We supply machine builders with ready units for dispensing, soldering, screwdriving and inspection cells, and they ask for a two-axis benchtop Cartesian robot with its controller built in.
Their cells run all day, and cables that bend with the motion are what they replace most often.

1. Volume: 200 robots a year.
2. The tool must reach every point of a 400 x 400 mm work area.
3. Work with its fixture weighs up to 15 kg, and the tool up to 7 kg. Either may move.
4. Speed is 720 mm/s in each direction at these loads. Points must repeat within 0.01 mm.
5. The robot itself may take 650 x 650 mm of bench and 600 mm of height. Two people lift it, so at most 40 kg. Work and fixtures may reach beyond this space.
6. Fixtures are up to 450 mm wide and need 200 mm of free height above their mount.
7. Fixtures and tools have M5 screws and 4 mm locating pins, and must return to their place after a change.
8. Supply: single phase, 220 V, 50/60 Hz, at most 300 W.
9. Connections: RS-232, RS-422, Ethernet, a hand pendant, and at least six inputs and six outputs at 24 V. An operator must be able to choose a stored job at the robot.
10. Emergency stop to IEC 60204-1 and ISO 13850, with a connection for a guard switch or light curtain. A loaded axis must not coast when the stop is pressed.
11. Adhesive, solder and loose screws fall during work. Keep them off guides and drives.
12. Terminals and plugs inside must be reachable without lifting the robot or turning it over.

## Design

**What the loads ask of the axes**

1. **Work moves fore and aft, tool moves sideways.** A bridge travelling over fixed work would move beam, columns, carriage and tool, about 5.5 + 4 + 0.5 + 7 = 17 kg, and its motor cable would bend at every stroke. With the work on a carriage and the tool on a fixed bridge, the heavier axis moves 15.5 kg and neither axis carries the other. Motors and sensors stand still, so none of the robot's own cables flexes; only a lead or hose of the tool or fixture does. The price is that a deep fixture sweeps beyond the base.

2. **Toothed belt, not ball screw.** At 720 mm/s a screw of 10 mm lead turns at 4,320 rev/min, where a stepper has little torque left. A 20-tooth pulley of 3 mm pitch moves 60 mm a turn and needs 720 rev/min. At 12,800 steps a turn, one step is 60 / 12,800 = 0.0047 mm.

3. **A 2 N m stepper on each axis.** At the pulley's 9.55 mm radius it holds 209 N. I count on a third at full speed, 70 N, and half in a start, 105 N. The work axis moves 15 + 0.5 kg, plus about 0.6 kg for the rotor. At 3 m/s² that takes 48 N and leaves 22 N for friction. The tool axis needs half as much. Encoders would catch lost steps. The model has open loop with drivers that report a stall; whether that is enough stays open until repeatability is shown.

4. **Belt tension set by the motor shaft.** At 65 N a run the shaft bears 130 N in work and 209 N at stall, against a rating of 230 N. The shaft passes through the whole pulley.

**Two axes from one set of pieces**

5. **Two size 12 rails an axis, 66 mm apart.** Work of 15 kg lying 150 mm to one side gives 150 N x 150 mm / 66 mm + 75 N = 416 N on a rail. Lying as far to the front, it gives 150 N x 150 mm / 35 mm + 75 N = 718 N on two blocks, rated at 2.84 kN each. The 7 kg tool, 150 mm in front of its rails, gives 70 N x 150 mm / 66 mm = 160 N. A single rail would take the sideways moment in its blocks alone. Two 34.7 mm blocks in line fit a 70 mm carriage.

6. **Carriages that reach round a cover.** Each carriage runs under a fixed cover, and two ears come out past its edges. The work ears end 2 mm above the lid's bands and the tool ears 2 mm in front of the beam's cover. Each pair has four M5 threads and two 4 mm pin holes.

7. **Bed length from the stroke.** 400 stroke + 70 carriage + 20 for bumpers + 3 and 5 overtravel = 498 mm.

8. **Bumpers for a runaway.** Full load at full speed carries ½ x 15.5 x 0.72² = 4 J on the work axis and 1.9 J on the tool axis. A 12 x 10 mm urethane bumper takes 2 J, so each end of the work axis has two and each end of the tool axis one. The motor's rotor adds 0.2 J, for which 3 mm of squeeze are left before metal meets. The limit sensors only stop slow moves.

**A bridge that hides its motor**

9. **Beam 128 mm deep and 100 mm high.** The motor lies inside its left end. It ends 86 mm behind the rail seats, and the rear wall's inside is at 88 mm. The beam is a closed box behind the rails, with a 3 mm roof under the top strip. The slot for the upper ear, 13.5 mm wide, would be open upward, so a sheet hood covers slot and ear. It clears the ear by 2.5 mm and ends level with the front cover, so that a tool's plate can stand up in front of it.

10. **Columns outside the base.** They leave 500 mm between them. Each is a 30 x 128 mm profile with a cable duct behind a sliding strip. Four M8 bolts go into steel bars behind the base's 5 mm aluminium wall. Two dowels, one in a slot, place the column without fighting each other.

11. **Squareness set once.** The bed swings on one dowel, and six M6 bolts in 7 mm holes lock it.

**Electrics under a deck that slides out**

12. **Access from above.** Two deck halves lie in grooves and draw out to the rear after two screws each. The supplies, drivers, safety relay, controller board and I/O board stand on the floor tray.

13. **A braked stop.** Two channels run through the stop button, the pendant, the guard socket and the socket of a second stop button. The relay cuts the tool outputs and tells the controller to brake, then removes motor power after 0.3 s. With 105 N the loaded work axis stops in 16.1 x 0.72 / 105 = 0.11 s. With only 70 N it takes 0.17 s and 60 mm, still inside the delay.

14. **Cable routes.** The work axis has its motor under the bed, and its sensor leads drop through. Tool-axis leads climb the right column into the beam.

15. **Soft strips at the rear.** Foam guards stand beside the place where the work ears end their stroke and are meant to fold before a finger does. The foam's grade and folding force are still to be set and tried.

**Making 200 a year**

- Base members, columns, beam, bed, lid, front cover and strips: extruded 6063, sawn, then milled or drilled where needed. Grooves, ducts and screw ports come with the section.
- Deck, tray, panels and hood: laser-cut steel, bent where they have flanges. No press tools, and cut-outs can change.
- Carriages, end blocks, stop blocks, motor plates, idler slides and belt clamps: milled 6061.
- Nut bars and jack blocks: sawn bar, drilled and tapped.
- Cheeks and end caps: milled acetal, which saves a mould.
- Idler axles: turned C45, pressed into their slides.
- Bought: rails, motors, drivers, belts, pulleys, bearings, bumpers, sensors, supplies, relay, fan, switches and sockets.

**Order of assembly**

1. Screw the nut bars to the side members and these to the cross members. Fit the feet.
2. Build idler, motor and belt into the bed, bolt it down, then add rails and carriage.
3. Fit the columns, then the beam with its idler already in, bolted through holes in its roof. Add motor, belt, rails and carriage.
4. Square the axes with the lid off. Fit stops, end blocks, caps and lid.
5. Lay the cables in the column. Slide in the strips, then fit front cover, end plates and hood.
6. Fit rear panel and nose, then the finished tray from below.
7. Connect the leads, nearly all from above, and slide in the deck.

**Check against the brief**

1. Volume: the processes suit 200 a year; not costed.
2. Reach: met, 400 x 400 mm.
3. Loads: met on calculation, 15 kg and 7 kg. Running all day isn't shown: guide and belt life, and the motors' heat in bed and closed beam, must be worked out for the buyer's cycle before release.
4. Speed: 720 mm/s fits the rated pull; to be tested at full load. Repeatability of 0.01 mm: to be tested. It is only two steps, and friction and belt stretch act without feedback. With the usual 200 full steps a turn, the motor holds with 209 x π/2 / 0.3 = 1,090 N/mm, so 11 N of friction can shift a stop by 0.01 mm. Unless friction proves lower, the carriages need encoders and closed-loop drivers.
5. Size: met, 560 wide, 581 deep over the rear safety socket and 521 mm high over the hood. Mass: estimated at 33.9 kg; to be weighed.
6. Fixture room: met, 500 mm between columns and 236 mm under the lower tool ear.
7. Mounts: met, M5 threads and 4 mm pin holes on both carriages.
8. Supply: 250 W of output at an assumed 85% efficiency draws 294 W; to be tested.
9. Connections: the sockets and a job selector on the nose are there. The circuits behind them, with eight inputs and eight outputs, are still to be designed and tested. RS-422 has a socket of its own on the front plate, because in the pendant's socket the two couldn't be plugged in together.
10. Stop: circuit and braking to be tested. A fixture deeper than about 150 mm covers the button at the front end of the stroke. Every robot therefore comes with a second stop button on a lead, to be set up clear of the work. It has a socket of its own on the rear panel, so that the guard socket stays free for a guard. The guard's bridging plug doesn't fit there, and without the second button the robot doesn't start.
11. Falling matter: met on the tool axis, where the hood covers ear and slot from above. The gap under its edge, 14.5 mm high, faces forward. Missed on the work axis. Its lid keeps off what drops from above, but a loose screw can bounce in under the skirts, which end 17 mm above the deck. The skirts need brushes down to the deck, whose drag has to be tested against the 22 N left for friction and, since it also shifts the point where the carriage stops, against the 0.01 mm under 4.
12. Service: met for the terminals and plugs on the tray, except two earth studs and the line filter's two inlet tabs. The studs and the terminals behind the nose are reached under the front cross member, through 48 mm of height, and the tabs under the rear one; to be tested. In the beam, the motor's plug lies behind the left end plate, and the sensors must draw out forward on slack leads, which aren't in the model yet; also to be tested. The deck needs about 540 mm of free space behind the robot.

The model that follows doesn't yet have the brushes named under 11 or the slack leads named under 12. They must be in before the robot is released.

design.py (build123d, millimetres) builds the pieces and their assembly, and ends with product, the parts list, where each made piece names the folder of its shop programs. Its other words: bodies: what moves as one, the first standing still; joins: how the copies of a body hold; joints: a tree, each at 0 in the pose drawn; couples: gears, screws, belts and cables; cables: drawn only; order: each copy with the way it comes from, and how far; show: about six seconds of the product at work; carries: the load of its use; yearly: how many are made in a year; spec: the ratings, loads, sizes and flows of such a product; drives: what moves each axis; tools: tool points with their payload; tolerances: datums, sizes and fits that matter, by piece. Part 1 of 4:

FILE: design.py
"""A two-axis benchtop Cartesian robot, 400 x 400 mm, with stepper motors and toothed belts."""

import math
from functools import cache
from typing import NamedTuple

from build123d import *


PX, NX, PY, NY, UP, DOWN = (1, 0, 0), (-1, 0, 0), (0, 1, 0), (0, -1, 0), (0, 0, 1), (0, 0, -1)
SIDES = (1, -1)
STANDING = (Align.CENTER, Align.CENTER, Align.MIN)
HANGING = (Align.CENTER, Align.CENTER, Align.MAX)

# ---------------------------------------------------------------- threads and holes
PITCH = {3: 0.5, 4: 0.7, 5: 0.8, 6: 1, 8: 1.25}  # ISO 261, coarse
CLEAR = {3: 3.4, 4: 4.5, 5: 5.5, 6: 6.6, 8: 9}  # ISO 273, medium
CORE = {3: 2.5, 4: 3.3, 5: 4.2, 6: 5, 8: 6.8}
SUNK_HEAD = 2.24  # ISO 10642 head, in diameters
LEAD_IN = 0.4  # chamfer at the mouth of every fit
EDGE_BREAK = 0.3  # of cut edges that a hand meets, on pieces too long for the tumbler
CLINCH_HOLE, CLINCH_NUT = {3: 4.2, 4: 5.4}, {3: (6.3, 1.5, 0.9), 4: (7.9, 2, 0.9)}  # self-clinching nuts: diameter, height, shank
STANDOFF_HOLE = 4.2  # self-clinching M3 standoff
CAP_SCREW_HEAD = {3: (5.5, 2.5), 4: (7, 3), 6: (10, 5), 8: (13, 6)}  # ISO 4762: diameter, key
BUTTON_HEAD = {3: (5.7, 1.65), 4: (7.6, 2.2), 6: (10.5, 3.3)}  # ISO 7380: diameter, height
PAN_HEAD = {3: (5.6, 2.4), 4: (8, 3.1)}  # ISO 7045: diameter, height
SMALL_KEY = {3: 2, 4: 2.5, 5: 3, 6: 4}  # ISO 7380 and ISO 10642
WASHER, FLANGE_NUT, STUD_FLANGE, SPRING_WASHER = (4.3, 9, 0.8), (7, 4.6, 10), (5.5, 1), (7.6, 4.6, 0.9)  # all M4
SEAT_WASHER, STUD_L = (12, 6.4, 1.6), 16  # ISO 7089 M6, which lies round the flange of an earth stud


class Holes(NamedTuple):
    """Like holes: their mouths, the way into the metal, and their sizes."""

    places: list
    way: tuple
    d: float
    depth: float
    kind: str = "drilled"
    pilot: float = 0  # drilled depth of a blind thread
    head: float = 0  # diameter of the counterbore or countersink
    sink: float = 0  # depth of the counterbore


def clearance(m, places, way, depth, head=0, sink=0):
    return Holes(places, way, CLEAR[m], depth, head=head, sink=sink)


def countersunk(m, places, way, depth):
    return Holes(places, way, CLEAR[m], depth, head=SUNK_HEAD * m)


def tapped(m, places, way, depth, blind=False):
    return Holes(places, way, m, depth, "tapped", depth + 3 * PITCH[m] if blind else 0)


def reamed(d, places, way, depth, blind=False, deeper=1):
    return Holes(places, way, d, depth, "reamed", depth + deeper if blind else 0, d + 2 * LEAD_IN)


# ---------------------------------------------------------------- base
BASE_W, BASE_D = 500, 520
FLOOR_Z, DECK_Z = 20, 125  # underside and top of the base
PLATE, SHEET, BEND_R = 2, 1.5, 1.5  # deck and tray; panels; inside of their bends
FRAME_Z, FRAME_D = DECK_Z - PLATE, BASE_D - SHEET
SIDE_H = FRAME_Z - FLOOR_Z
SIDE_WALL, SIDE_TOP, SIDE_FOOT, SIDE_FOOT_T = 5, 30, 40, 7  # wall and flanges of a side member
SIDE_PORT_IN, SIDE_PORTS_Z = 9, (64, 92)  # screw ports for the rear panel
DECK_GROOVE, RIM_WALL, RIM_T = PLATE + 0.5, 2, 1.3  # a deck half slides in from the rear, under the side member's rim and the bed's lip
CROSS_Y = (0, 220, 439)  # stations of the cross members
CROSS_L, CROSS_H, CROSS_TOP = 472, 55, 12  # T section
CROSS_FLANGE, CROSS_WEB = (-9, 29), (3, 11)  # from the station
CROSS_STEP_X, CROSS_NOTCH = 219.5, (72, 18)  # step under the side member; width and depth of the notch for the bed
CROSS_BOLT_Y = 21  # the row of bolts behind the web
FRAME_SCREW_X, FRAME_SCREW_Y = 228, (7, CROSS_BOLT_Y)
DECK_GAP_X, DECK_EDGE_X = 56.5, BASE_W / 2 - RIM_WALL - 0.5  # inner and outer edge of a deck half
DECK_W, DECK_MID_X = DECK_EDGE_X - DECK_GAP_X, (DECK_EDGE_X + DECK_GAP_X) / 2
DECK_FLANGE, DECK_SCREW_X, DECK_SCREW_DROP = 19, 62, 12  # its flange laps over the rear panel
FOOT_X, FOOT_Y, FOOT_D, FOOT_H, FOOT_STUD = 237, (49, 471), 25, FLOOR_Z, 18
TRAY_W, TRAY_Y = 446, (-32, 518)
TRAY_NOSE_W, TRAY_NOSE_Y = 482, 15  # wider in front of the feet, to close the nose
TRAY_SIDE_X, TRAY_SIDE_Y = 216, (100, 210, 320, 430)
TRAY_END_X, TRAY_FRONT_Y, TRAY_REAR_Y = (-150, 50, 150), -23, 508
VENT_AT, VENT_PITCH, VENT_COUNT, VENT_SLOT = (110, 25), 9, 13, (50, 4)  # air inlet
REAR_W = BASE_W - 1  # the rear panel goes in between the columns
REAR_FLANGE_W, REAR_FLANGE_D = 410, 20
REAR_TAB_W = 2 * DECK_GAP_X - 1  # closes the gap in the deck behind the bed

# ---------------------------------------------------------------- nose
NOSE_W, NOSE_FLAT, NOSE_SEAM = 476, 13, 0.3
SLOPE_L, SLOPE_ANGLE = 45, 37
LIP_L, RETURN_L, RETURN_ANGLE = 13.5, 17.5, 40
PANEL_Z = FRAME_Z + SHEET
SLOPE_RUN, SLOPE_DROP = SLOPE_L * math.cos(math.radians(SLOPE_ANGLE)), SLOPE_L * math.sin(math.radians(SLOPE_ANGLE))
SLOPE = Location((0, -NOSE_FLAT - SLOPE_RUN / 2, PANEL_Z - SLOPE_DROP / 2), (SLOPE_ANGLE, 0, 0))  # middle of the sloping face
PANEL_SCREW_X, PANEL_SCREW_Y = 160, -5
END_TAB_D, END_TAB_SCREW, RELIEF_W, RELIEF_D = 16, 10, 1.5, 4  # end tabs that carry the cheeks
PANEL_TAB_W = 20
FILM, OVERLAY_W, OVERLAY_H, OVERLAY_MARGIN = 0.3, 475, 40, 0.6
STOP_X, STOP_HOLE = 53, 16.2
STOP_DISC = 38  # the yellow background of the stop button (ISO 13850), printed on the overlay
SELECTOR_AT, SELECTOR_FACE, SELECTOR_CUT = (83, 1), (21, 26), (18, 23)
DISPLAY_AT, DISPLAY_FACE, DISPLAY_CUT = (116, 4), (19, 19), (19.6, 19.6)
LAMP_X, LAMP_V, LAMP_HOLE = 141, 14, 3.3
BUTTON_X, BUTTON_HOLE = [163 + 27 * k for k in range(3)], 22.2
FRONT_Y, FRONT_H, FRONT_FLANGE_W, FRONT_FLANGE_D = -36.5, 58, 440, 22
FRONT_TAB_Z, FRONT_TAB_SCREWS = (8, 54), (16, 44)  # above the plate's foot
FRONT_TAB_D, FRONT_TAB_SCREW = 32, 26  # behind its face
ROCKER_AT, ROCKER_CUT = (-212, 19), (28.5, 22)  # from the middle of the plate's foot
PENDANT_AT, RS422_AT, SERIAL_AT = (84, 26), (126, 26), (165, 26)
DSUB = {9: (25, 16.9), 15: (33.3, 25.2), 25: (47, 38.9)}  # IEC 60807-3: screw spacing, shell width
DSUB_H, DSUB_TAPER, DSUB_R = 8.3, 10, 2
DSUB_CUT_MORE, DSUB_CUT_H = 3.6, 11.4  # the standard cut-outs for rear mounting, 20.5, 28.8 and 42.5 wide, let the plug's shell in
CHEEK_T, CHEEK_ROUND = (BASE_W - NOSE_W) / 2, 3
CHEEK_OUTLINE = [(0, FLOOR_Z), (0, 126), (-14, 126, 6), (-50.5, 98.5, 6), (-50.5, 83.5, 6), (-40, 70, 6), (-40, FLOOR_Z, 4)]

# ---------------------------------------------------------------- bridge
COLUMN_T, COLUMN_D, COLUMN_Z, BEAM_Z = 30, 128, 30, 405
COLUMN_Y, COLUMN_H = BASE_D - COLUMN_D / 2, BEAM_Z - COLUMN_Z
COLUMN_BACK, COLUMN_WALL, COLUMN_WEB = 5, 4, 5
COLUMN_BOLT_Y, COLUMN_BOLT_Z, COLUMN_BORE = 45, (48, 108), 14
COLUMN_DOWEL_Y, COLUMN_DOWEL_Z = 55, 78
DOWEL_SLOT = (8, 6.03)  # one dowel places the column and the other, in a slot along the line between them, keeps it upright
COLUMN_PORT_X, COLUMN_PORT_Y = 9, (-44, -25.5, 0, 25.5, 44)  # screw ports
COLUMN_RIB_Y, COLUMN_RIB_D = 13, 10  # solid ribs for the dowel that locates the beam
COLUMN_WINDOW, COLUMN_WINDOW_Z, WINDOW_R = (38, 36), 86, 7  # cable way
SIDE_SLOT, SIDE_SLOT_AT, GROMMET_WALL, GROMMET_LIP = (28, 14), (459, 78), 1.5, 1.5  # cable way
DOWEL, DOWEL_HOLE, COLUMN_CAP_T = (6, 10), 7, 4
NUT_BAR, NUT_BAR_SCREW_Y = (110, 16, 8), 24  # screwed to the side member
STRIP_W, STRIP_T, STRIP_GROOVE, STRIP_PLAY = 60, 2, 2.8, 0.6  # cover strip of beam and columns
BEAM_H, END_PLATE_T = 100, 5
BEAM_L = BASE_W + 2 * COLUMN_T - 2 * END_PLATE_T
BEAM_SEAT_Y, BEAM_LIP_Y, BEAM_STRIP_Y = 429, 417.5, 476  # rail seats, rear edge of the slot, middle of the strip
BEAM_TOP, BEAM_REAR, BEAM_FLOOR, BEAM_ROOF = 2.5, 3, 5, 3  # walls; the roof closes the box under the strip
BEAM_LOW_LIP, BEAM_ACCESS = 7.5, 11  # the lower lip clears the carriage's shoulder; holes in the roof over the bolts
BEAM_PORT_IN = 6.5  # screw ports at the four corners
BEAM_NOTCH, BEAM_NOTCH_R = (9.5, 26, 460), 3.5  # cable way: depth, width, middle
FASCIA_D, FASCIA_T, FASCIA_LINE, FASCIA_GROOVE = 12, 2.5, 32, (1.6, 0.8)  # front cover of the beam

# ---------------------------------------------------------------- both axes
# An axis has its own frame: x along the travel from the idler, z up from the rail seats.
STROKE, OVERTRAVEL, CARRIAGE_L = 400, 3, 70
HOME = 33  # middle of the carriage at the idler's end
RAIL_L, RAIL_W, RAIL_H, RAIL_PITCH, RAIL_SINK = 495, 12, 8, 25, 4.5  # size 12 miniature guide
RAIL_Y, RAIL_MID, RAIL_FLOAT = 33, HOME + STROKE / 2, 0.3  # the second rail floats in its seat
RAIL_HOLES_X = [RAIL_MID + RAIL_PITCH * (k - 9.5) for k in range(20)]
BLOCK_L, BLOCK_W, BLOCK_H, BLOCK_HOLES, BLOCK_X = 34.7, 27, 13, (15, 20), 17.5
BLOCK_GAP, BLOCK_STEEL, BLOCK_THREAD = 3, 21.7, 3.5
BLOCK_GRIP, ANCHOR_GRIP = 3, 3.6  # metal under the screw heads
BLOCK_DATUM = RAIL_Y + BLOCK_W / 2  # the blocks of the first rail lie against a shoulder of the carriage
SHOULDER_H, SEAT_T = 2.5, 5
TROUGH_IN, TROUGH_OUT, TROUGH_FLOOR, TROUGH_BACK = 26, 30, -10.5, -15  # belt trough
TROUGH_T = TROUGH_FLOOR - TROUGH_BACK
BELT_PITCH, BELT_W, BELT_TEETH = 3, 15, 336  # HTD 3M
BELT_BACK, BELT_LAND, BELT_TOOTH = 0.8, 0.38, (0.95, 0.42, 1.1)  # from the pitch line; half root, half tip, height
GROOVE_R, GROOVE_SINK = 1, 0.2  # tooth groove of pulleys and anchor
PULLEY_TEETH, IDLER_TEETH = 20, 24
PULLEY_R, IDLER_R = PULLEY_TEETH * BELT_PITCH / math.tau, IDLER_TEETH * BELT_PITCH / math.tau
WHEEL_L, WHEEL_FLANGE, WHEEL_RIM, HUB_D, HUB_L = 18, 1, 1.1, 18, 7.5
IDLER_Y, MOTOR_X = 2, 471
RUN_Y = IDLER_Y + IDLER_R  # the clamped run of the belt lies along the travel
MOTOR_Y = RUN_Y - PULLEY_R
# The shaft goes through the whole pulley. The belt is set to 65 N a run, at which its free run sounds 45 Hz when plucked:
# the shaft bears 130 N in work and 209 N at stall, 21 from the motor's face, where it is rated for 230 N.
MOTOR_W, MOTOR_L, MOTOR_HOLES, MOTOR_PILOT, SHAFT_D, SHAFT_L = 60, 65, 47.14, 38.1, 10, 30  # NEMA 24
MOTOR_FLANGE, MOTOR_REAR, MOTOR_BOSS, SHAFT_FLAT = 5, 14, 1.6, (9, 25)
MOTOR_PLUG, MOTOR_PLUG_Z = (18, 12, 9), -57
MOTOR_PLATE_T, MOTOR_PLATE_TAIL, MOTOR_PLATE_SCREWS = 6, 47, [(x, 8 * s) for x in (-27, -41) for s in SIDES]
MOTOR_Z = TROUGH_BACK - MOTOR_PLATE_T
PULLEY_SLOT = 24
SLIDE_X, SLIDE_W, SLIDE_T, LOCK_X, LOCK_Y = (-9, 12), 48, 8, 0, 18  # idler slide
TAKE_UP = (-1.5, 9)  # travel of the slide; let back by 8.1, the belt passes the flanges of both wheels
JACK_X, JACK_BLOCK, JACK_SCREW_Y, JACK_L = 29, (10, 26, 8), 8, 25
KEY_SLOT, KEY_SLOT_X = (22, 8), 55  # a ball-ended key reaches the jack screw through it, from between the runs of the belt
AXLE_D, AXLE_PRESS, AXLE_PLAY, AXLE_COLLAR, AXLE_END, AXLE_SLOT = 8, 0.04, 0.01, 10, 1.2, 10.2
BEARING_D, BEARING_W, BEARING_RACE, BEARING_PRESS = 16, 5, 10.6, 0.01  # 688
SPACER = (AXLE_COLLAR, 8.1, WHEEL_L - 2 * BEARING_W)  # between the inner rings
CIRCLIP_T, CIRCLIP_GROOVE, CIRCLIP_SLOT = 0.8, 7.6, 0.9  # DIN 471, 8 mm
ANCHOR_L, ANCHOR_T, ANCHOR_FOOT, ANCHOR_X, ANCHOR_SCREW_X = 25, 11, -8, 2.5, 8.5
POCKET_D, POCKET_PLAY, POCKET_RELIEF, ANCHOR_CHAMFER = 1.5, 0.1, 6, 0.6  # the anchor's top lies in a pocket of the carriage
ANCHOR_TOP = BLOCK_H + POCKET_D
ANCHOR_Y = RUN_Y - BELT_LAND - ANCHOR_T / 2
ANCHOR_GROOVES = [BELT_PITCH * (k + 0.5) for k in range(-4, 4)]  # one for every tooth that lies on the anchor
KEEPER_Z, KEEPER_T, KEEPER_SCREW = (ANCHOR_FOOT, 12.8), 3, (3.5, 10)
KEEPER_LAND_Z, KEEPER_LAND = 7.8, 1.1  # the land bears on the anchor above the belt, which is squeezed by 0.08
FLAG_L, FLAG_T, FLAG_FOOT, FLAG_H, FLAG_SCREWS = 16, 1, 14, 18, [(4 * s, 9) for s in SIDES]
SENSOR_Y, SENSOR_TRIP, SENSOR_SCREWS, SENSOR_LEAD, SENSOR_FOOT = -18, 2, (8, 15), 25, 2.5
SENSOR_FORK, SENSOR_GAP = (6, 13.4, 12), (5, 8)
SENSOR_PLUG, SENSOR_HOLE = (9.9, 5.75, 12), 12  # socket and plug pass the hole in the trough's floor
SENSORS = [(HOME - FLAG_L / 2 - SENSOR_TRIP, 1), (HOME + STROKE + FLAG_L / 2 + SENSOR_TRIP, -1)]  # home and far limit: place, way of the foot
# A bumper takes 2 J in 3.5 of squeeze at most, with 1.3 kN. Each end of X has two, for 4 J at full load and speed, and each end of Y one, for 1.9 J.
# After the first touch there are 6.5 or more before any metal meets, and 7.3 or more before the belt anchor reaches a wheel.
BUMPER_D, BUMPER_L, BUMPER_STUD = 12, 10, 6
EAR_T, EAR_SCREW_X = 9, 28

# ---------------------------------------------------------------- work axis
X_SEAT_Z, X_IDLER_Y = DECK_Z + SEAT_T, 16
X_AXIS = Plane((0, X_IDLER_Y, X_SEAT_Z), PY, UP).location
BED_X = (-15, 483)
BED_W, BED_LIP_W, BED_LIP_TOP, BED_FOOT = 114, 122, -1.5, (38, DECK_GAP_X - 0.5)
BED_FOOT_Z = FRAME_Z - X_SEAT_Z  # the bed stands on the cross members themselves
# X is set square to Y with the lid off: the bed swings on one dowel, by 0.9 in 400 each way, and six bolts in wide holes lock it.
BED_BOLT_Y, BED_BOLT_HOLE, BED_BOLT_BORE, BED_PIVOT_Y = 48, 7, (12, 3.6), sum(CROSS_WEB) / 2
BED_END_Y, BED_END_Z = (42.5, 50.5), -0.5
LID_W, LID_TOP, LID_SKIRT, LID_T = 144, 23.5, 12, 2
LID_BAND, LID_BAND_H, LID_LINE, LID_SCREW_IN = (34, 46), 1, (1.6, 0.5), 4.5
LID_SCREW_Y = sum(LID_BAND) / 2
END_BLOCK_W, END_BLOCK_H, END_BLOCK_T, END_LIFT = 139, SEAT_T + LID_TOP - LID_T, 6, 0.5
LEDGE = (86, 6, 8.5)  # of an end block, under the lid: width, height, reach
CAP_W, CAP_H, CAP_T, CAP_CORNER, CAP_ROUND = 146, 30, 12, 7, 3
CAP_WALL, CAP_PLAY, CAP_BOSS, CAP_SINK, CAP_SCREW = 3, 0.5, 10, 2.5, (25, 13)
CAP_SEAM = 0.5  # a cap seats on its bosses, and its rim stands back from the lid's end
X_BUMPER = (54, 10.5)  # across and up
X_EAR_Y, X_EAR_TOP, X_EAR_CHAMFER = 78, 26.5, 2
X_PLATE_TOP, X_CRANK, X_ARM = 20.5, (47, 60.5), (5, 10.5)  # the carriage dives under the lid's skirts
X_NOTCH, X_NOTCH_R = (5, 92), 3  # room for the ledges
# The rear strips stand where the ears end their stroke. They are guards of soft foam beside that path, which fold away before a finger
GUARD_Y, GUARD_X = X_IDLER_Y + HOME + STROKE, X_EAR_Y + EAR_T / 2 + 1
GUARD_H, GUARD_T, GUARD_HOLE = SEAT_T + LID_TOP + LID_BAND_H, 7, (3, 12)
GUARD_FOOT = (9.5, 3)

# ---------------------------------------------------------------- tool axis
Y_MID_Z = BEAM_Z + BEAM_H / 2
Y_AXIS = Plane((RAIL_MID, BEAM_SEAT_Y, Y_MID_Z), NX, NY).location
BEAM_X = (RAIL_MID - BEAM_L / 2, RAIL_MID + BEAM_L / 2)
BEAM_FRONT, BEAM_BACK = BEAM_SEAT_Y - (BASE_D - COLUMN_D), BEAM_SEAT_Y - BASE_D  # front and rear faces, in the axis frame
Y_EAR_Y, Y_EAR_TOP, Y_PLATE_TOP = 57.5, BEAM_FRONT + 2, 23
Y_SHOULDER_H, Y_FAR_WALL = 2, BEAM_H / 2 + 1.5
HOOD_GAP, HOOD_FOOT, HOOD_CORNER = 2.5, 17, 5  # the hood clears the upper ear above and behind
HOOD_Y = BEAM_SEAT_Y - BLOCK_H + Y_SHOULDER_H + HOOD_GAP  # front of its upright
HOOD_H = Y_EAR_Y + EAR_T / 2 - BEAM_H / 2 + HOOD_GAP + SHEET
HOOD_ROOF = HOOD_Y - (BASE_D - COLUMN_D)  # it ends level with the front cover
HOOD_SCREW_X, HOOD_SCREW_Z = (-250, -125, 0, 125, 250), (SHOULDER_H - SEAT_T) / 2  # into the solid edge beside the upper rail
STOP_FACE = STROKE / 2 + CARRIAGE_L / 2 + OVERTRAVEL + BUMPER_L  # from the middle of the beam
STOP_BLOCK = (25, 94, 24)
STOP_SEAT_W, STOP_RELIEF, STOP_ARCH, STOP_GRIP, Y_BUMPER_Z = 77, 3, (36, 11), 11.5, 18
AXES = (X_AXIS, Y_AXIS)

# ---------------------------------------------------------------- electrics, all
SUPPLY_48 = (215, 115, 9, [(75 * a, 25 * b) for a in SIDES for b in SIDES], 4, 4.5)  # length, width, terminals, holes, thread, its depth
SUPPLY_24 = (99, 82, 5, [(-28, 0), (27, 0)], 3, 3.5)
SUPPLY_H, SUPPLY_STEP, SUPPLY_PITCH, SUPPLY_BLOCK_H, SUPPLY_SCREW = 30, 17, 9.5, 17, (6.6, 3)
SUPPLY_48_AT, SUPPLY_24_AT = Location((-130, 230, FLOOR_Z), (0, 0, -90)), Location((-30, 72, FLOOR_Z), (0, 0, 180))
UNIT_FOOT, TERMINAL_Z, TERMINAL_D = 2.5, 24, 10  # flange and terminal blocks of drivers and relay
DRIVER, DRIVER_HOLES = (118, 76, 34), [(55 * a, 22 * b) for a in SIDES for b in SIDES]
DRIVER_AT = [Location((36, 310, FLOOR_Z), (0, 0, 90)), Pos(142, 310, FLOOR_Z)]
DRIVER_TERMINALS = {"plus": (-42, -33, 6), "minus": (-35, -33, 6), "motor": (-12, -33, 22), "signal": (30, -33, 24)}  # x, y, width
RELAY, RELAY_AT, RELAY_HOLES = (104, 46, 32), Pos(-153, 55, FLOOR_Z), [(48 * a, 0) for a in SIDES]
RELAY_TERMINALS = {name: (10 * k - 37, 18, 7) for k, name in enumerate(("37", "38", "48", "47"))}
RELAY_TERMINALS |= {name: (7 * k - 38.5, -18, 6) for k, name in enumerate("S33 S34 S11 S21 S12 S22 23 24 13 14 A1 A2".split())}
SHUNT, SHUNT_AT, SHUNT_HOLES = (70, 40, 30), Pos(-105, 375, FLOOR_Z), [(31 * a, 0) for a in SIDES]
SHUNT_TERMINALS = {"minus": (-20, -15, 7), "plus": (-10, -15, 7)}
FILTER, FILTER_AT, FILTER_HOLES = (40, 50, 25), Pos(-170, 410, FLOOR_Z), [(25 * a, 0) for a in SIDES]
FILTER_TAB_X, FILTER_TAB_Z = 9, 14
TAB_W, TAB_T, TAB_L = 6.3, 0.8, 8  # DIN 46244 push-on tab
RECEPTACLE, RECEPTACLE_GRIP = (4, 8.5, 18), 0.04
EARTH_STUDS = {  # on the tray: x, y, and the way of the lug
    "inlet": (-120, 470, 180), "motor supply": (-133, 101, 180), "logic supply": (-122, 86, 0),
    "rear panel": (-165, 485, 180), "front plate": (-88, 4, 180), "control panel": (-35, 5, 180),
}
REAR_EARTH, FRONT_EARTH, PANEL_EARTH = (205, 60), (-150, 40), (-100, 0)
RING_T, RING_L, RING_BARREL = 0.75, 17, 3.3
STANDOFF_L, BOARD_T, BOARD_HOLE, BOARD_CORNER = 8, 1.6, 3.2, 2
BOARD_Z = FLOOR_Z - PLATE + STANDOFF_L
CONTROLLER, CONTROLLER_AT = (160, 100), Pos(120, 115, BOARD_Z)
CONTROLLER_HOLES = [(x, 32 * s) for x in (-75, 0, 75) for s in SIDES]
CONTROLLER_PLUGS = {  # JST XH: ways, x, y; the supply has the only 4-way plug, so that its lead fits nowhere else
    "fan": (2, -72, 44), "X driver": (5, -58, 44), "X limit": (3, -43, 44), "network": (6, -25, 44), "I/O": (8, 18, 44),
    "Y driver": (5, 42, 44), "Y home": (3, 57, 44), "Y limit": (3, 71, 44), "power": (4, -70.5, 18), "X home": (3, -72, -15),
    "relay": (2, -70, -44), "selector": (6, -51, -44), "pendant": (8, -26, -44), "panel": (6, -1, -44),
    "RS422": (5, 19, -44), "serial": (3, 35, -44), "buttons": (6, 61, -44),
}
IO_BOARD, IO_AT = (100, 76), Pos(140, 396, BOARD_Z)
IO_HOLES = [(45 * a, 33 * b) for a in SIDES for b in SIDES]
IO_PLUG, TOOL_PLUG, IO_HEADER = (8, 16, -32), (2, -28, -32), (10, 31)
PANEL_BOARD, PANEL_BOARD_X, PANEL_BOARD_HOLES = (52, 34), 122, [(-21.5, 0), (13, 0)]
PANEL_BOARD_AT = SLOPE * Pos(PANEL_BOARD_X, 0, -STANDOFF_L - BOARD_T)
PANEL_PLUG = (6, -6, -12)
PLUG_PITCH, PLUG_END, PLUG_D, PLUG_H, HEADER = 2.5, 2.45, 5.75, 10, (40.6, 9, 13)
INLET_AT, INLET_CUT, INLET_SCREW_X = (170, 40), (27.5, 32), 20  # IEC 60320 C14; seen from behind, from the middle of the panel's foot
INLET_FLANGE, INLET_DEPTH, INLET_PINS = (50, 36, 3), 24, {"L": (-7, 3), "N": (7, 3), "PE": (0, 7)}
FAN_AT, FAN_W, FAN_T, FAN_HOLES, FAN_BORE, GRILLE_PITCH, GRILLE_SLOT = (90, 55), 60, 25, 50, 57, 7, 4
FAN_FLANGE, FAN_HUB, FAN_BLADES, FAN_PILOT = 4, 31, 7, 3.7
FAN_SCREW, FAN_SCREW_HEAD = (4.8, 9.5), (9.1, 4)  # tapping screw for plastics
NETWORK_AT, NETWORK_CUT, NETWORK_SCREW_X, NETWORK_L = (-80, 38), (16.5, 14.5), 14, 28  # 8P8C
IO_SOCKET_AT, DSUB_FLANGE, DSUB_SHELL, DSUB_DEPTH, JACK_POST = (-150, 42), (12.5, 3.5), 4.4, 13, (4.75, 4.5, 4.5)
SAFETY_AT, SAFETY_THREAD, SAFETY_SHELL, SAFETY_FLANGE, SAFETY_NUT = (-48, 42), 16, (10, 9), (20, 3), (19, 3)  # IEC 61076-2-101, M12, for a guard switch
SECOND_STOP_AT = (47, 42)  # M12 too, but coded differently, so that the guard's bridging plug can't take the button's place
ROCKER_RIM, ROCKER_DEPTH, ROCKER_TILT = (31, 25, 2.2), 18, 8
ROCKER_TABS = {"L in": (0, 5.5), "N in": (0, -5.5), "L out": (10, 5.5), "N out": (10, -5.5)}
STOP_THREAD, STOP_COLLAR, STOP_HEAD, STOP_RISE, STOP_DEPTH, STOP_NUT = 16, (22, 6), (28, 10), 20, 28, (21, 4)
STOP_TABS = {"S11": (-4, 5), "S21": (4, 5), "first on": (-4, -5), "second on": (4, -5)}
BUTTON_THREAD, BUTTON_BEZEL, BUTTON_D, BUTTON_DEPTH, BUTTON_NUT, BUTTON_TAB = 22, (25, 2.2), 17, 30, (26, 3), (5.5, 4)
SOLDER_TAB, SELECTOR_DEPTH, LAMP_D = (0.5, 2.8, 6), 30, 3
FRONT = Plane((0, FRONT_Y, FLOOR_Z), PX, NY).location  # x to the right, y up, z outward
REAR = Plane((0, BASE_D, FLOOR_Z), NX, PY).location


def spot(place, *xyz):
    """A point of a piece, where it lies in the robot."""
    return tuple((place * Pos(*xyz)).position)


# ---------------------------------------------------------------- hole patterns
def side_holes(hand):
    """A side member lies on its outer front bottom corner; hand is 1 on the right."""
    def inward(x):
        return hand * (x - BASE_W / 2)

    way = (-hand, 0, 0)
    return {
        "column": clearance(8, [(0, COLUMN_Y + s * COLUMN_BOLT_Y, z - FLOOR_Z) for z in COLUMN_BOLT_Z for s in SIDES], way, SIDE_WALL),
        "dowel": reamed(6, [(0, COLUMN_Y + s * COLUMN_DOWEL_Y, COLUMN_DOWEL_Z - FLOOR_Z) for s in SIDES], way, SIDE_WALL),
        "nut bar": countersunk(4, [(0, COLUMN_Y + s * NUT_BAR_SCREW_Y, z - FLOOR_Z) for z in COLUMN_BOLT_Z for s in SIDES], way, SIDE_WALL),
        "cross member": countersunk(5, [(inward(FRAME_SCREW_X), y + dy, SIDE_H) for y in CROSS_Y for dy in FRAME_SCREW_Y], DOWN, SIDE_WALL),
        "foot": tapped(6, [(inward(FOOT_X), y, 0) for y in FOOT_Y], UP, SIDE_FOOT_T),
        "tray": tapped(4, [(inward(TRAY_SIDE_X), y, 0) for y in TRAY_SIDE_Y], UP, SIDE_FOOT_T),
        "rear panel": tapped(4, [(-hand * SIDE_PORT_IN, FRAME_D, z - FLOOR_Z) for z in SIDE_PORTS_Z], NY, 11),
    }


CROSS_HOLES = {
    "side screw in the web": tapped(5, [(s * FRAME_SCREW_X, FRAME_SCREW_Y[0], -SIDE_WALL) for s in SIDES], DOWN, 9, blind=True),
    "side screw in the flange": tapped(5, [(s * FRAME_SCREW_X, FRAME_SCREW_Y[1], -SIDE_WALL) for s in SIDES], DOWN, CROSS_TOP - SIDE_WALL),
    "bed bolt": tapped(6, [(s * BED_BOLT_Y, CROSS_BOLT_Y, 0) for s in SIDES], DOWN, CROSS_TOP),
    "bed dowel": reamed(6, [(BED_BOLT_Y, BED_PIVOT_Y, 0)], DOWN, DOWEL_HOLE, blind=True),
    "panel screw": tapped(3, [(s * PANEL_SCREW_X, PANEL_SCREW_Y, 0) for s in SIDES], DOWN, CROSS_TOP),
}
DECK_HOLES = clearance(4, [(s * DECK_SCREW_X, BASE_D + PLATE, -DECK_SCREW_DROP) for s in SIDES], NY, PLATE)
TRAY_SCREWS = [(s * TRAY_SIDE_X, y) for s in SIDES for y in TRAY_SIDE_Y] + [(x, y) for y in (TRAY_FRONT_Y, TRAY_REAR_Y) for x in TRAY_END_X]
UNIT_SCREWS = [spot(at, x, y)[:2] for at, holes in [*[(at, DRIVER_HOLES) for at in DRIVER_AT], (RELAY_AT, RELAY_HOLES), (SHUNT_AT, SHUNT_HOLES), (FILTER_AT, FILTER_HOLES)] for x, y in holes]
BOARD_SCREWS = [spot(at, x, y)[:2] for at, holes in ((CONTROLLER_AT, CONTROLLER_HOLES), (IO_AT, IO_HOLES)) for x, y in holes]
TRAY_HOLES = {
    "frame": clearance(4, [(x, y, 0) for x, y in TRAY_SCREWS], UP, PLATE),
    "48 V supply": clearance(4, [(*spot(SUPPLY_48_AT, x, y)[:2], 0) for x, y in SUPPLY_48[3]], UP, PLATE),
    "24 V supply": clearance(3, [(*spot(SUPPLY_24_AT, x, y)[:2], 0) for x, y in SUPPLY_24[3]], UP, PLATE),
    "standoff": Holes([(x, y, 0) for x, y in BOARD_SCREWS], UP, STANDOFF_HOLE, PLATE),
    "unit nut": Holes([(x, y, 0) for x, y in UNIT_SCREWS], UP, CLINCH_HOLE[3], PLATE),
}
VENTS = [(VENT_AT[0] + VENT_PITCH * (k - (VENT_COUNT - 1) / 2), VENT_AT[1]) for k in range(VENT_COUNT)]
GRILLE = [(GRILLE_PITCH * k, round(2 * math.sqrt((FAN_BORE / 2) ** 2 - (GRILLE_PITCH * k) ** 2)) - 2) for k in range(-3, 4)]  # offset and length of each slot
FAN_SCREWS = [(a * FAN_HOLES / 2, b * FAN_HOLES / 2) for a in SIDES for b in SIDES]
REAR_HOLES = {
    "side member": clearance(4, [(s * (BASE_W / 2 - SIDE_PORT_IN), z - FLOOR_Z, 0) for s in SIDES for z in SIDE_PORTS_Z], DOWN, SHEET),
    "fan": clearance(5, [(FAN_AT[0] + x, FAN_AT[1] + y, 0) for x, y in FAN_SCREWS], DOWN, SHEET),
    "network socket": clearance(3, [(NETWORK_AT[0] + s * NETWORK_SCREW_X, NETWORK_AT[1], 0) for s in SIDES], DOWN, SHEET),
    "I/O socket": clearance(3, [(IO_SOCKET_AT[0] + s * DSUB[25][0] / 2, IO_SOCKET_AT[1], 0) for s in SIDES], DOWN, SHEET),
    "inlet": Holes([(INLET_AT[0] + s * INLET_SCREW_X, INLET_AT[1], 0) for s in SIDES], DOWN, CLINCH_HOLE[3], SHEET),
    "safety socket": Holes([(*SAFETY_AT, 0), (*SECOND_STOP_AT, 0)], DOWN, SAFETY_THREAD + 0.2, SHEET),
    "deck nut": Holes([(s * DECK_MID_X + k * DECK_SCREW_X, DECK_Z - FLOOR_Z - DECK_SCREW_DROP, 0) for s in SIDES for k in SIDES], DOWN, CLINCH_HOLE[4], SHEET),
    "tray nut": Holes([(-x, 0, TRAY_REAR_Y - BASE_D) for x in TRAY_END_X], PY, CLINCH_HOLE[4], SHEET),
}
FRONT_HOLES = {
    "socket": clearance(3, [(x + s * DSUB[ways][0] / 2, y, 0) for ways, (x, y) in ((15, PENDANT_AT), (9, RS422_AT), (9, SERIAL_AT)) for s in SIDES], DOWN, SHEET),
    "tray nut": Holes([(x, 0, FRONT_Y - TRAY_FRONT_Y) for x in TRAY_END_X], PY, CLINCH_HOLE[4], SHEET),
    "right cheek": clearance(3, [(NOSE_W / 2, y, -FRONT_TAB_SCREW) for y in FRONT_TAB_SCREWS], NX, SHEET),
    "left cheek": clearance(3, [(-NOSE_W / 2, y, -FRONT_TAB_SCREW) for y in FRONT_TAB_SCREWS], PX, SHEET),
}
DEVICE_HOLES = [(STOP_X, 0, STOP_HOLE), *[(LAMP_X, s * LAMP_V, LAMP_HOLE) for s in SIDES], *[(x, 0, BUTTON_HOLE) for x in BUTTON_X]]
DEVICE_WINDOWS = [(SELECTOR_AT, SELECTOR_CUT), (DISPLAY_AT, DISPLAY_CUT)]
PANEL_STANDOFFS = [(PANEL_BOARD_X + x, y) for x, y in PANEL_BOARD_HOLES]
CHEEK_SCREWS = [spot(SLOPE, 0, 0, -END_TAB_SCREW)[1:], *[spot(FRONT, 0, y, -FRONT_TAB_SCREW)[1:] for y in FRONT_TAB_SCREWS]]
COLUMN_HOLES = {
    "bolt": clearance(8, [(COLUMN_T, s * COLUMN_BOLT_Y, z - COLUMN_Z) for z in COLUMN_BOLT_Z for s in SIDES], NX, COLUMN_T, COLUMN_BORE, COLUMN_T - COLUMN_BACK),
    "dowel": reamed(6, [(0, COLUMN_DOWEL_Y, COLUMN_DOWEL_Z - COLUMN_Z)], PX, COLUMN_BACK),
    "beam": tapped(6, [(COLUMN_PORT_X, y, COLUMN_H) for y in COLUMN_PORT_Y], DOWN, 18),
    "beam dowel": reamed(6, [(COLUMN_PORT_X, s * COLUMN_RIB_Y, COLUMN_H) for s in SIDES], DOWN, DOWEL_HOLE, blind=True, deeper=0.5),
    "cap": tapped(6, [(COLUMN_PORT_X, y, 0) for y in COLUMN_PORT_Y[1::2]], UP, 11),
}
COLUMN_CAP_HOLES = clearance(6, [(COLUMN_PORT_X, y, 0) for y in COLUMN_PORT_Y[1::2]], DOWN, COLUMN_CAP_T)
NUT_BAR_HOLES = [tapped(m, [(s * y, 0, NUT_BAR[2]) for s in SIDES], DOWN, NUT_BAR[2]) for m, y in ((8, COLUMN_BOLT_Y), (4, NUT_BAR_SCREW_Y))]
DRIVE_HOLES = {  # in the bed and in the beam
    "rail": tapped(3, [(x, s * RAIL_Y, 0) for s in SIDES for x in RAIL_HOLES_X[::s]], DOWN, SEAT_T),
    "sensor": tapped(3, [(x + way * dx, SENSOR_Y, TROUGH_FLOOR) for x, way in SENSORS for dx in SENSOR_SCREWS], DOWN, TROUGH_T),
    "sensor plug": Holes([(x + way * SENSOR_LEAD, SENSOR_Y, TROUGH_FLOOR) for x, way in SENSORS], DOWN, SENSOR_HOLE, TROUGH_T),
    "jack block": countersunk(4, [(JACK_X, IDLER_Y + s * JACK_SCREW_Y, TROUGH_FLOOR) for s in SIDES], DOWN, TROUGH_T),
    "motor plate": countersunk(4, [(MOTOR_X + x, MOTOR_Y + y, TROUGH_FLOOR) for x, y in MOTOR_PLATE_SCREWS], DOWN, TROUGH_T),
}
TAKE_UP_SLOTS = [(0, IDLER_Y, AXLE_SLOT), *[(LOCK_X, IDLER_Y + s * LOCK_Y, CLEAR[4]) for s in SIDES]]  # x, y, width
BED_HOLES = {
    "bolt": Holes([(y + CROSS_BOLT_Y - X_IDLER_Y, s * BED_BOLT_Y, SHOULDER_H) for y in CROSS_Y for s in SIDES], DOWN, BED_BOLT_HOLE, SHOULDER_H - BED_FOOT_Z,
                  head=BED_BOLT_BORE[0], sink=BED_BOLT_BORE[1]),
    "pivot": reamed(6, [(CROSS_Y[1] + BED_PIVOT_Y - X_IDLER_Y, -BED_BOLT_Y, SHOULDER_H)], DOWN, SHOULDER_H - BED_FOOT_Z),
    "front end": tapped(4, [(BED_X[0], s * y, BED_END_Z) for s in SIDES for y in BED_END_Y], PX, 9.5, blind=True),
    "rear end": tapped(4, [(BED_X[1], s * y, BED_END_Z) for s in SIDES for y in BED_END_Y], NX, 9.5, blind=True),
}
LID_HOLES = countersunk(3, [(x + k * LID_SCREW_IN, s * LID_SCREW_Y, LID_TOP + LID_BAND_H) for x, k in zip(BED_X, SIDES) for s in SIDES], DOWN, LID_BAND_H + LID_T)
BEAM_PORTS = [(s * (BEAM_H / 2 - BEAM_PORT_IN), BEAM_BACK + BEAM_PORT_IN) for s in SIDES]
FASCIA_PORTS = [(s * (BEAM_H / 2 - BEAM_PORT_IN), BEAM_FRONT - BEAM_PORT_IN) for s in SIDES]
BEAM_FEET = [RAIL_MID + k * (BASE_W / 2 + COLUMN_PORT_X) for k in SIDES]
BEAM_BOLTS = [(x, BEAM_SEAT_Y - COLUMN_Y - y) for x in BEAM_FEET for y in COLUMN_PORT_Y[2:]]
BEAM_HOLES = {
    "stop block": tapped(4, [(RAIL_MID + k * (STOP_FACE + STOP_BLOCK[0] / 2), s * RAIL_Y, 0) for k in SIDES for s in SIDES], DOWN, SEAT_T),
    "column": clearance(6, [(x, BEAM_H / 2 - BEAM_FLOOR, z) for x, z in BEAM_BOLTS], PY, BEAM_FLOOR),
    "hood": tapped(3, [(RAIL_MID + x, -BEAM_H / 2, HOOD_SCREW_Z) for x in HOOD_SCREW_X], PY, 7, blind=True),
    "access": Holes([(x, 2 * STRIP_T - BEAM_H / 2, z) for x, z in BEAM_BOLTS], PY, BEAM_ACCESS, BEAM_ROOF),
    "dowel": reamed(6, [(x, BEAM_H / 2, BEAM_SEAT_Y - COLUMN_Y - COLUMN_RIB_Y) for x in BEAM_FEET], NY, BEAM_FLOOR),
    "right end": tapped(4, [(BEAM_X[0], y, z) for y, z in BEAM_PORTS], PX, 10),
    "left end": tapped(4, [(BEAM_X[1], y, z) for y, z in BEAM_PORTS], NX, 10),
}
FASCIA_HOLES = [tapped(4, [(x, y, z) for y, z in FASCIA_PORTS], way, 10) for x, way in zip(BEAM_X, (PX, NX))]
HOOD_HOLES = clearance(3, [(x, BEAM_SEAT_Y - HOOD_SCREW_Z - HOOD_Y, SHEET) for x in HOOD_SCREW_X], DOWN, SHEET)
END_PLATE_HOLES = countersunk(4, [(a * (COLUMN_D / 2 - BEAM_PORT_IN), b * (BEAM_H / 2 - BEAM_PORT_IN), END_PLATE_T) for a in SIDES for b in SIDES], DOWN, END_PLATE_T)
BLOCK_SCREWS = [(k * BLOCK_X + a * BLOCK_HOLES[0] / 2, s * RAIL_Y + b * BLOCK_HOLES[1] / 2) for s in SIDES for b in SIDES for k in SIDES for a in SIDES]
ANCHOR_SCREWS = [(ANCHOR_X + s * ANCHOR_SCREW_X, ANCHOR_Y) for s in SIDES]
POCKET = (ANCHOR_L + POCKET_PLAY, ANCHOR_T + POCKET_PLAY)
POCKET_CORNERS = Holes([(ANCHOR_X + a * POCKET[0] / 2, ANCHOR_Y + b * POCKET[1] / 2, BLOCK_H) for a in SIDES for b in SIDES], UP, POCKET_RELIEF, POCKET_D)
FLAG_Y = SENSOR_Y - FLAG_T / 2  # outer face of the flag's blade


def carriage_holes(top, ear_y, ear_top):
    thick = top - BLOCK_H
    return {
        "block": clearance(3, [(x, y, top) for x, y in BLOCK_SCREWS], DOWN, thick, 6, thick - BLOCK_GRIP),
        "anchor": clearance(4, [(x, y, top) for x, y in ANCHOR_SCREWS], DOWN, thick, 8, thick - POCKET_D - ANCHOR_GRIP),
        "flag": tapped(3, [(x, FLAG_Y + y, top) for x, y in FLAG_SCREWS], DOWN, thick),
        "ear screw": tapped(5, [(k * EAR_SCREW_X, s * ear_y, ear_top) for s in SIDES for k in SIDES], DOWN, 10, blind=True),
        "ear dowel": reamed(4, [(0, s * ear_y, ear_top) for s in SIDES], DOWN, 8, blind=True),
    }


X_CARRIAGE_HOLES, Y_CARRIAGE_HOLES = carriage_holes(X_PLATE_TOP, X_EAR_Y, X_EAR_TOP), carriage_holes(Y_PLATE_TOP, Y_EAR_Y, Y_EAR_TOP)
END_SCREWS = [(s * y, SEAT_T + BED_END_Z) for s in SIDES for y in BED_END_Y]
CAP_SCREWS = [(s * CAP_SCREW[0], CAP_SCREW[1]) for s in SIDES]
END_BLOCK_HOLES = {
    "bed": clearance(4, [(x, y, END_BLOCK_T) for x, y in END_SCREWS], DOWN, END_BLOCK_T),
    "lid": tapped(3, [(s * LID_SCREW_Y, END_BLOCK_H, -LID_SCREW_IN) for s in SIDES], NY, LEDGE[1]),
    "cap": tapped(3, [(x, y, END_BLOCK_T) for x, y in CAP_SCREWS], DOWN, END_BLOCK_T),
    "bumper": tapped(4, [(s * X_BUMPER[0], SEAT_T + X_BUMPER[1], END_BLOCK_T) for s in SIDES], DOWN, END_BLOCK_T),
}
CAP_HOLES = clearance(3, [(x, y, CAP_T) for x, y in CAP_SCREWS], DOWN, CAP_T - END_BLOCK_T, 6.5, CAP_SINK)
GUARD_HOLES = Holes([(GUARD_X + GUARD_T / 2, k * EAR_SCREW_X, GUARD_H) for k in (-1, 0, 1)], DOWN, *GUARD_HOLE)
STOP_HOLES = {
    "beam": clearance(4, [(STOP_BLOCK[0] / 2, s * RAIL_Y, STOP_BLOCK[2]) for s in SIDES], DOWN, STOP_BLOCK[2], 8, STOP_BLOCK[2] - STOP_GRIP),
    "bumper": tapped(4, [(0, 0, Y_BUMPER_Z)], PX, 8, blind=True),
}
MOTOR_SCREWS = [(a * MOTOR_HOLES / 2, b * MOTOR_HOLES / 2) for a in SIDES for b in SIDES]
MOTOR_PLATE_HOLES = tapped(4, [(x, y, 0) for x, y in MOTOR_SCREWS + MOTOR_PLATE_SCREWS], UP, MOTOR_PLATE_T)
MOTOR_SEAT = reamed(MOTOR_PILOT + 0.1, [(0, 0, 0)], UP, MOTOR_PLATE_T)  # NEMA 24 pilot
SLIDE_HOLES = {"axle": reamed(AXLE_D, [(0, 0, 0)], DOWN, SLIDE_T), "lock screw": tapped(4, [(LOCK_X, s * LOCK_Y, 0) for s in SIDES], DOWN, SLIDE_T)}
JACK_HOLES = {
    "floor": tapped(4, [(0, s * JACK_SCREW_Y, 0) for s in SIDES], DOWN, JACK_BLOCK[2]),
    "jack screw": tapped(4, [(JACK_BLOCK[0] / 2, 0, -JACK_BLOCK[2] / 2)], NX, JACK_BLOCK[0]),
}
ANCHOR_HOLES = {
    "carriage": tapped(4, [(s * ANCHOR_SCREW_X, 0, ANCHOR_TOP) for s in SIDES], DOWN, 8.5, blind=True),
    "keeper": tapped(3, [(s * KEEPER_SCREW[0], ANCHOR_T / 2, KEEPER_SCREW[1]) for s in SIDES], NY, ANCHOR_T),
}
KEEPER_HOLES = clearance(3, [(s * KEEPER_SCREW[0], KEEPER_SCREW[1], KEEPER_LAND + KEEPER_T) for s in SIDES], DOWN, KEEPER_LAND + KEEPER_T)


def cheek_holes(hand):
    return tapped(3, [(0, y, z) for y, z in CHEEK_SCREWS], (hand, 0, 0), 7.5, blind=True)


# ---------------------------------------------------------------- features
def outline(corners):
    """A flat shape through corners (u, v) or (u, v, radius)."""
    area = sum(a[0] * b[1] - a[1] * b[0] for a, b in zip(corners, corners[1:] + corners[:1]))
    with BuildSketch() as flat:
        Polygon(*[c[:2] for c in corners[:: 1 if area > 0 else -1]], align=None)
        for u, v, radius in (c for c in corners if len(c) == 3):
            fillet(flat.vertices().sort_by_distance((u, v, 0))[0], radius)
    return flat.sketch


def both_sides(half):
    """Corners on the side of +u, followed by their mirror images."""
    return half + [(-c[0], *c[1:]) for c in reversed(half)]


def screw_ports(m, places, opens):
    """Bosses in an extruded section, each with a core hole that is open over 60 degrees."""
    with Locations(*places):
        Circle(CORE[m] / 2 + m / 2 + 0.5)
        Circle(CORE[m] / 2, mode=Mode.SUBTRACT)
        Rectangle(CORE[m] / 2 + m / 2 + 0.6, CORE[m] / 2, rotation=opens, align=(Align.MIN, Align.CENTER), mode=Mode.SUBTRACT)


def drill(*groups):
    """Cuts groups of holes into the part that is being built."""
    for holes in groups:
        with Locations(*[Plane(place, z_dir=holes.way) for place in holes.places]):
            Cylinder(holes.d / 2, holes.depth, align=STANDING, mode=Mode.SUBTRACT)
            if holes.pilot:
                Cylinder((CORE[holes.d] if holes.kind == "tapped" else holes.d - 0.2) / 2, holes.pilot, align=STANDING, mode=Mode.SUBTRACT)
            if holes.sink:
                Cylinder(holes.head / 2, holes.sink, align=STANDING, mode=Mode.SUBTRACT)
            elif holes.head:
                Cone(holes.head / 2, holes.d / 2, (holes.head - holes.d) / 2, align=STANDING, mode=Mode.SUBTRACT)


def angle_section(leg_u, leg_v, thick=SHEET, radius=BEND_R):
    """Sheet with one square bend; its outer corner is the origin, and the legs' signs give their ways."""
    u, v = math.copysign(thick, leg_u), math.copysign(thick, leg_v)
    return outline([(0, 0, radius + thick), (leg_u, 0), (leg_u, v), (u, v, radius), (u, leg_v), (0, leg_v)])


def dsub_shape(half, high):
    lean = 2 * high * math.tan(math.radians(DSUB_TAPER))
    return outline(both_sides([(half - lean, -high, DSUB_R), (half, high, DSUB_R)]))


def dsub_cutout(ways, at):
    """Its width is measured over the rounded corners."""
    tip = DSUB_R / math.tan(math.radians(45 - DSUB_TAPER / 2)) - DSUB_R
    return Pos(*at) * dsub_shape((DSUB[ways][1] + DSUB_CUT_MORE) / 2 + tip, DSUB_CUT_H / 2)


# ---------------------------------------------------------------- base
def side_section(hand):
    with BuildSketch() as section:
        corners = [(0, 0, 0.5), (SIDE_FOOT, 0, 0.5), (SIDE_FOOT, SIDE_FOOT_T, 1), (SIDE_WALL, SIDE_FOOT_T, 1.5), (SIDE_WALL, SIDE_H - SIDE_WALL, 1.5),
                   (SIDE_TOP, SIDE_H - SIDE_WALL, 0.5), (SIDE_TOP, SIDE_H, 0.5), (RIM_WALL, SIDE_H), (RIM_WALL, SIDE_H + DECK_GROOVE),
                   (SIDE_WALL, SIDE_H + DECK_GROOVE, 0.5), (SIDE_WALL, SIDE_H + DECK_GROOVE + RIM_T, 0.5), (0, SIDE_H + DECK_GROOVE + RIM_T, 0.5)]
        add(outline([(-u, *rest) for u, *rest in corners]))
        screw_ports(4, [(-SIDE_PORT_IN, z - FLOOR_Z) for z in SIDE_PORTS_Z], 180)
        with Locations(*[(-SIDE_WALL - 0.5, z - FLOOR_Z) for z in SIDE_PORTS_Z]):
            Rectangle(3, 6.5)
        if hand < 0:
            mirror(about=Plane.YZ, mode=Mode.REPLACE)
    return section.sketch

def side_member(hand):
    with BuildPart() as side:
        with BuildSketch(Plane.XZ):
            add(side_section(hand))
        extrude(amount=FRAME_D, dir=PY)
        with BuildSketch(Plane.YZ):
            with Locations((SIDE_SLOT_AT[0], SIDE_SLOT_AT[1] - FLOOR_Z)):
                SlotOverall(*SIDE_SLOT)
        extrude(amount=-hand * SIDE_WALL, mode=Mode.SUBTRACT)
        drill(*side_holes(hand).values())
    return side.part


def make_right_side_member():
    return side_member(1)


def make_left_side_member():
    return side_member(-1)


def cross_section():
    (front, rear), (web_front, web_rear) = CROSS_FLANGE, CROSS_WEB
    return outline([(front, 0, 0.5), (front, -CROSS_TOP, 1), (web_front, -CROSS_TOP, 1), (web_front, -CROSS_H, 2), (web_rear, -CROSS_H, 2),
                    (web_rear, -CROSS_TOP, 1), (rear, -CROSS_TOP, 1), (rear, 0, 0.5)])


@cache
def make_cross_member():
    with BuildPart() as cross:
        with BuildSketch(Plane.YZ):
            add(cross_section())
        extrude(amount=CROSS_L / 2, both=True)
        with Locations(*[(s * (CROSS_STEP_X + SIDE_TOP / 2), 0, 0) for s in SIDES]):
            Box(SIDE_TOP, CROSS_L, SIDE_WALL, align=HANGING, mode=Mode.SUBTRACT)
        Box(CROSS_NOTCH[0], CROSS_L, CROSS_NOTCH[1], align=HANGING, mode=Mode.SUBTRACT)
        drill(*CROSS_HOLES.values())
    return cross.part


TRAY_OUTLINE = both_sides([(TRAY_NOSE_W / 2, TRAY_Y[0], 5), (TRAY_NOSE_W / 2, TRAY_NOSE_Y, 5), (TRAY_W / 2, TRAY_NOSE_Y, 5), (TRAY_W / 2, TRAY_Y[1], 5)])


def make_deck():
    """One half of the deck, and the cover of the electrics: with two screws out, it is drawn off to the rear."""
    with BuildPart() as deck:
        with BuildSketch(Plane.YZ):
            with Locations((BASE_D + PLATE, 0)):
                add(angle_section(-BASE_D - PLATE, -DECK_FLANGE, PLATE))
        extrude(amount=DECK_W / 2, both=True)
        drill(DECK_HOLES)
    return deck.part


def make_tray():
    with BuildPart() as tray:
        with BuildSketch():
            add(outline(TRAY_OUTLINE))
            with Locations(*VENTS):
                SlotOverall(*VENT_SLOT, rotation=90, mode=Mode.SUBTRACT)
        extrude(amount=PLATE)
        drill(*TRAY_HOLES.values())
    return tray.part


def flanged_face(width, height, flange_w):
    """The flat face of a panel above its bottom flange, with a relief at each end of the bend."""
    edge = flange_w / 2
    return both_sides([(edge, BEND_R + SHEET), (edge, RELIEF_D), (edge + RELIEF_W, RELIEF_D), (edge + RELIEF_W, 0), (width / 2, 0), (width / 2, height)])


def make_rear_panel():
    with BuildPart() as panel:
        with BuildSketch():
            add(outline(flanged_face(REAR_W, DECK_Z - FLOOR_Z - RELIEF_D, REAR_FLANGE_W)))
            with Locations(INLET_AT):
                RectangleRounded(*INLET_CUT, 1.5, mode=Mode.SUBTRACT)
            with Locations(NETWORK_AT):
                RectangleRounded(*NETWORK_CUT, 0.5, mode=Mode.SUBTRACT)
            add(dsub_cutout(25, IO_SOCKET_AT), mode=Mode.SUBTRACT)
            for x, length in GRILLE:
                with Locations((FAN_AT[0] + x, FAN_AT[1])):
                    SlotOverall(length, GRILLE_SLOT, rotation=90, mode=Mode.SUBTRACT)
        extrude(amount=-SHEET)
        with BuildSketch(Plane.YZ):
            add(angle_section(RELIEF_D, -REAR_FLANGE_D))
        extrude(amount=REAR_FLANGE_W / 2, both=True)
        extrude(Plane.YZ * Pos(DECK_Z - FLOOR_Z, 0) * angle_section(-RELIEF_D, -REAR_FLANGE_D), REAR_TAB_W / 2, both=True)
        drill(*REAR_HOLES.values())
    return panel.part


# ---------------------------------------------------------------- nose
def end_tabs(middle, width, depth):
    """Two tabs, folded square behind the ends of a panel, between reliefs."""
    for s in SIDES:
        with Locations((s * NOSE_W / 2, middle, 0)):
            Box(2 * RELIEF_D, width + 2 * RELIEF_W, SHEET, align=HANGING, mode=Mode.SUBTRACT)
        extrude(Plane.XZ.offset(-middle) * Pos(s * NOSE_W / 2, 0) * angle_section(-s * RELIEF_D, -depth), width / 2, both=True)


def make_front_plate():
    with BuildPart() as plate:
        with BuildSketch():
            add(outline(flanged_face(NOSE_W, FRONT_H, FRONT_FLANGE_W)))
            with Locations(ROCKER_AT):
                Rectangle(*ROCKER_CUT, mode=Mode.SUBTRACT)
            add(dsub_cutout(15, PENDANT_AT), mode=Mode.SUBTRACT)
            add(dsub_cutout(9, RS422_AT), mode=Mode.SUBTRACT)
            add(dsub_cutout(9, SERIAL_AT), mode=Mode.SUBTRACT)
        extrude(amount=-SHEET)
        with BuildSketch(Plane.YZ):
            add(angle_section(RELIEF_D, -FRONT_FLANGE_D))
        extrude(amount=FRONT_FLANGE_W / 2, both=True)
        end_tabs(sum(FRONT_TAB_Z) / 2, FRONT_TAB_Z[1] - FRONT_TAB_Z[0], FRONT_TAB_D)
        drill(*FRONT_HOLES.values())
    return plate.part


PANEL_LEGS = [(NOSE_FLAT - NOSE_SEAM, SLOPE_ANGLE), (SLOPE_L, 90 - SLOPE_ANGLE), (LIP_L, RETURN_ANGLE), (RETURN_L, 0)]  # outer length, and the bend after it


def panel_section():
    """Top flange, slope, lip and return, in the frame of the slope."""
    heading = 180 - SLOPE_ANGLE
    point = Vector(SLOPE_L / 2, 0) - Vector(PANEL_LEGS[0][0], 0).rotate(Axis.Z, heading)
    outer, inner = [(point.X, point.Y)], [tuple(point + Vector(0, SHEET).rotate(Axis.Z, heading))[:2]]
    for length, bend in PANEL_LEGS:
        point += Vector(length, 0).rotate(Axis.Z, heading)
        inside = point + Vector(0, SHEET / math.cos(math.radians(bend / 2))).rotate(Axis.Z, heading + bend / 2)
        outer.append((point.X, point.Y, BEND_R + SHEET)[: 3 if bend else 2])
        inner.append((inside.X, inside.Y, BEND_R)[: 3 if bend else 2])
        heading += bend
    return outline(outer + inner[::-1])


def device_cutouts(margin=0):
    with BuildSketch() as cutouts:
        for x, y, d in DEVICE_HOLES:
            with Locations((x, y)):
                Circle(d / 2 + margin)
        for at, (wide, high) in DEVICE_WINDOWS:
            with Locations(at):
                Rectangle(wide + 2 * margin, high + 2 * margin)
    return cutouts.sketch


def make_control_panel():
    into_flange = tuple(Vector(DOWN).rotate(Axis.X, -SLOPE_ANGLE))
    with BuildPart() as panel:
        with BuildSketch(Plane.YZ):
            add(panel_section())
        extrude(amount=NOSE_W / 2, both=True)
        end_tabs(0, PANEL_TAB_W, END_TAB_D)
        extrude(device_cutouts(), -SHEET, mode=Mode.SUBTRACT)
        drill(Holes([(x, y, 0) for x, y in PANEL_STANDOFFS], DOWN, STANDOFF_HOLE, SHEET))
        drill(clearance(3, [spot(SLOPE.inverse(), s * PANEL_SCREW_X, PANEL_SCREW_Y, PANEL_Z) for s in SIDES], into_flange, SHEET))
        drill(*[clearance(3, [(s * NOSE_W / 2, 0, -END_TAB_SCREW)], (-s, 0, 0), SHEET) for s in SIDES])
    return panel.part


def make_overlay():
    with BuildPart() as overlay:
        with BuildSketch():
            RectangleRounded(OVERLAY_W, OVERLAY_H, 1)
            add(device_cutouts(OVERLAY_MARGIN), mode=Mode.SUBTRACT)
        extrude(amount=FILM)
    return overlay.part


def cheek(hand):
    with BuildPart() as part:
        with BuildSketch(Plane.YZ):
            add(outline(CHEEK_OUTLINE))
        extrude(amount=hand * CHEEK_T)
        rim = part.faces().sort_by(Axis.X)[-1 if hand > 0 else 0].edges()
        fillet([edge for edge in rim if edge.center().Y < -0.1], CHEEK_ROUND)
        drill(cheek_holes(hand))
    return part.part


def make_right_cheek():
    return cheek(1)


def make_left_cheek():
    return cheek(-1)
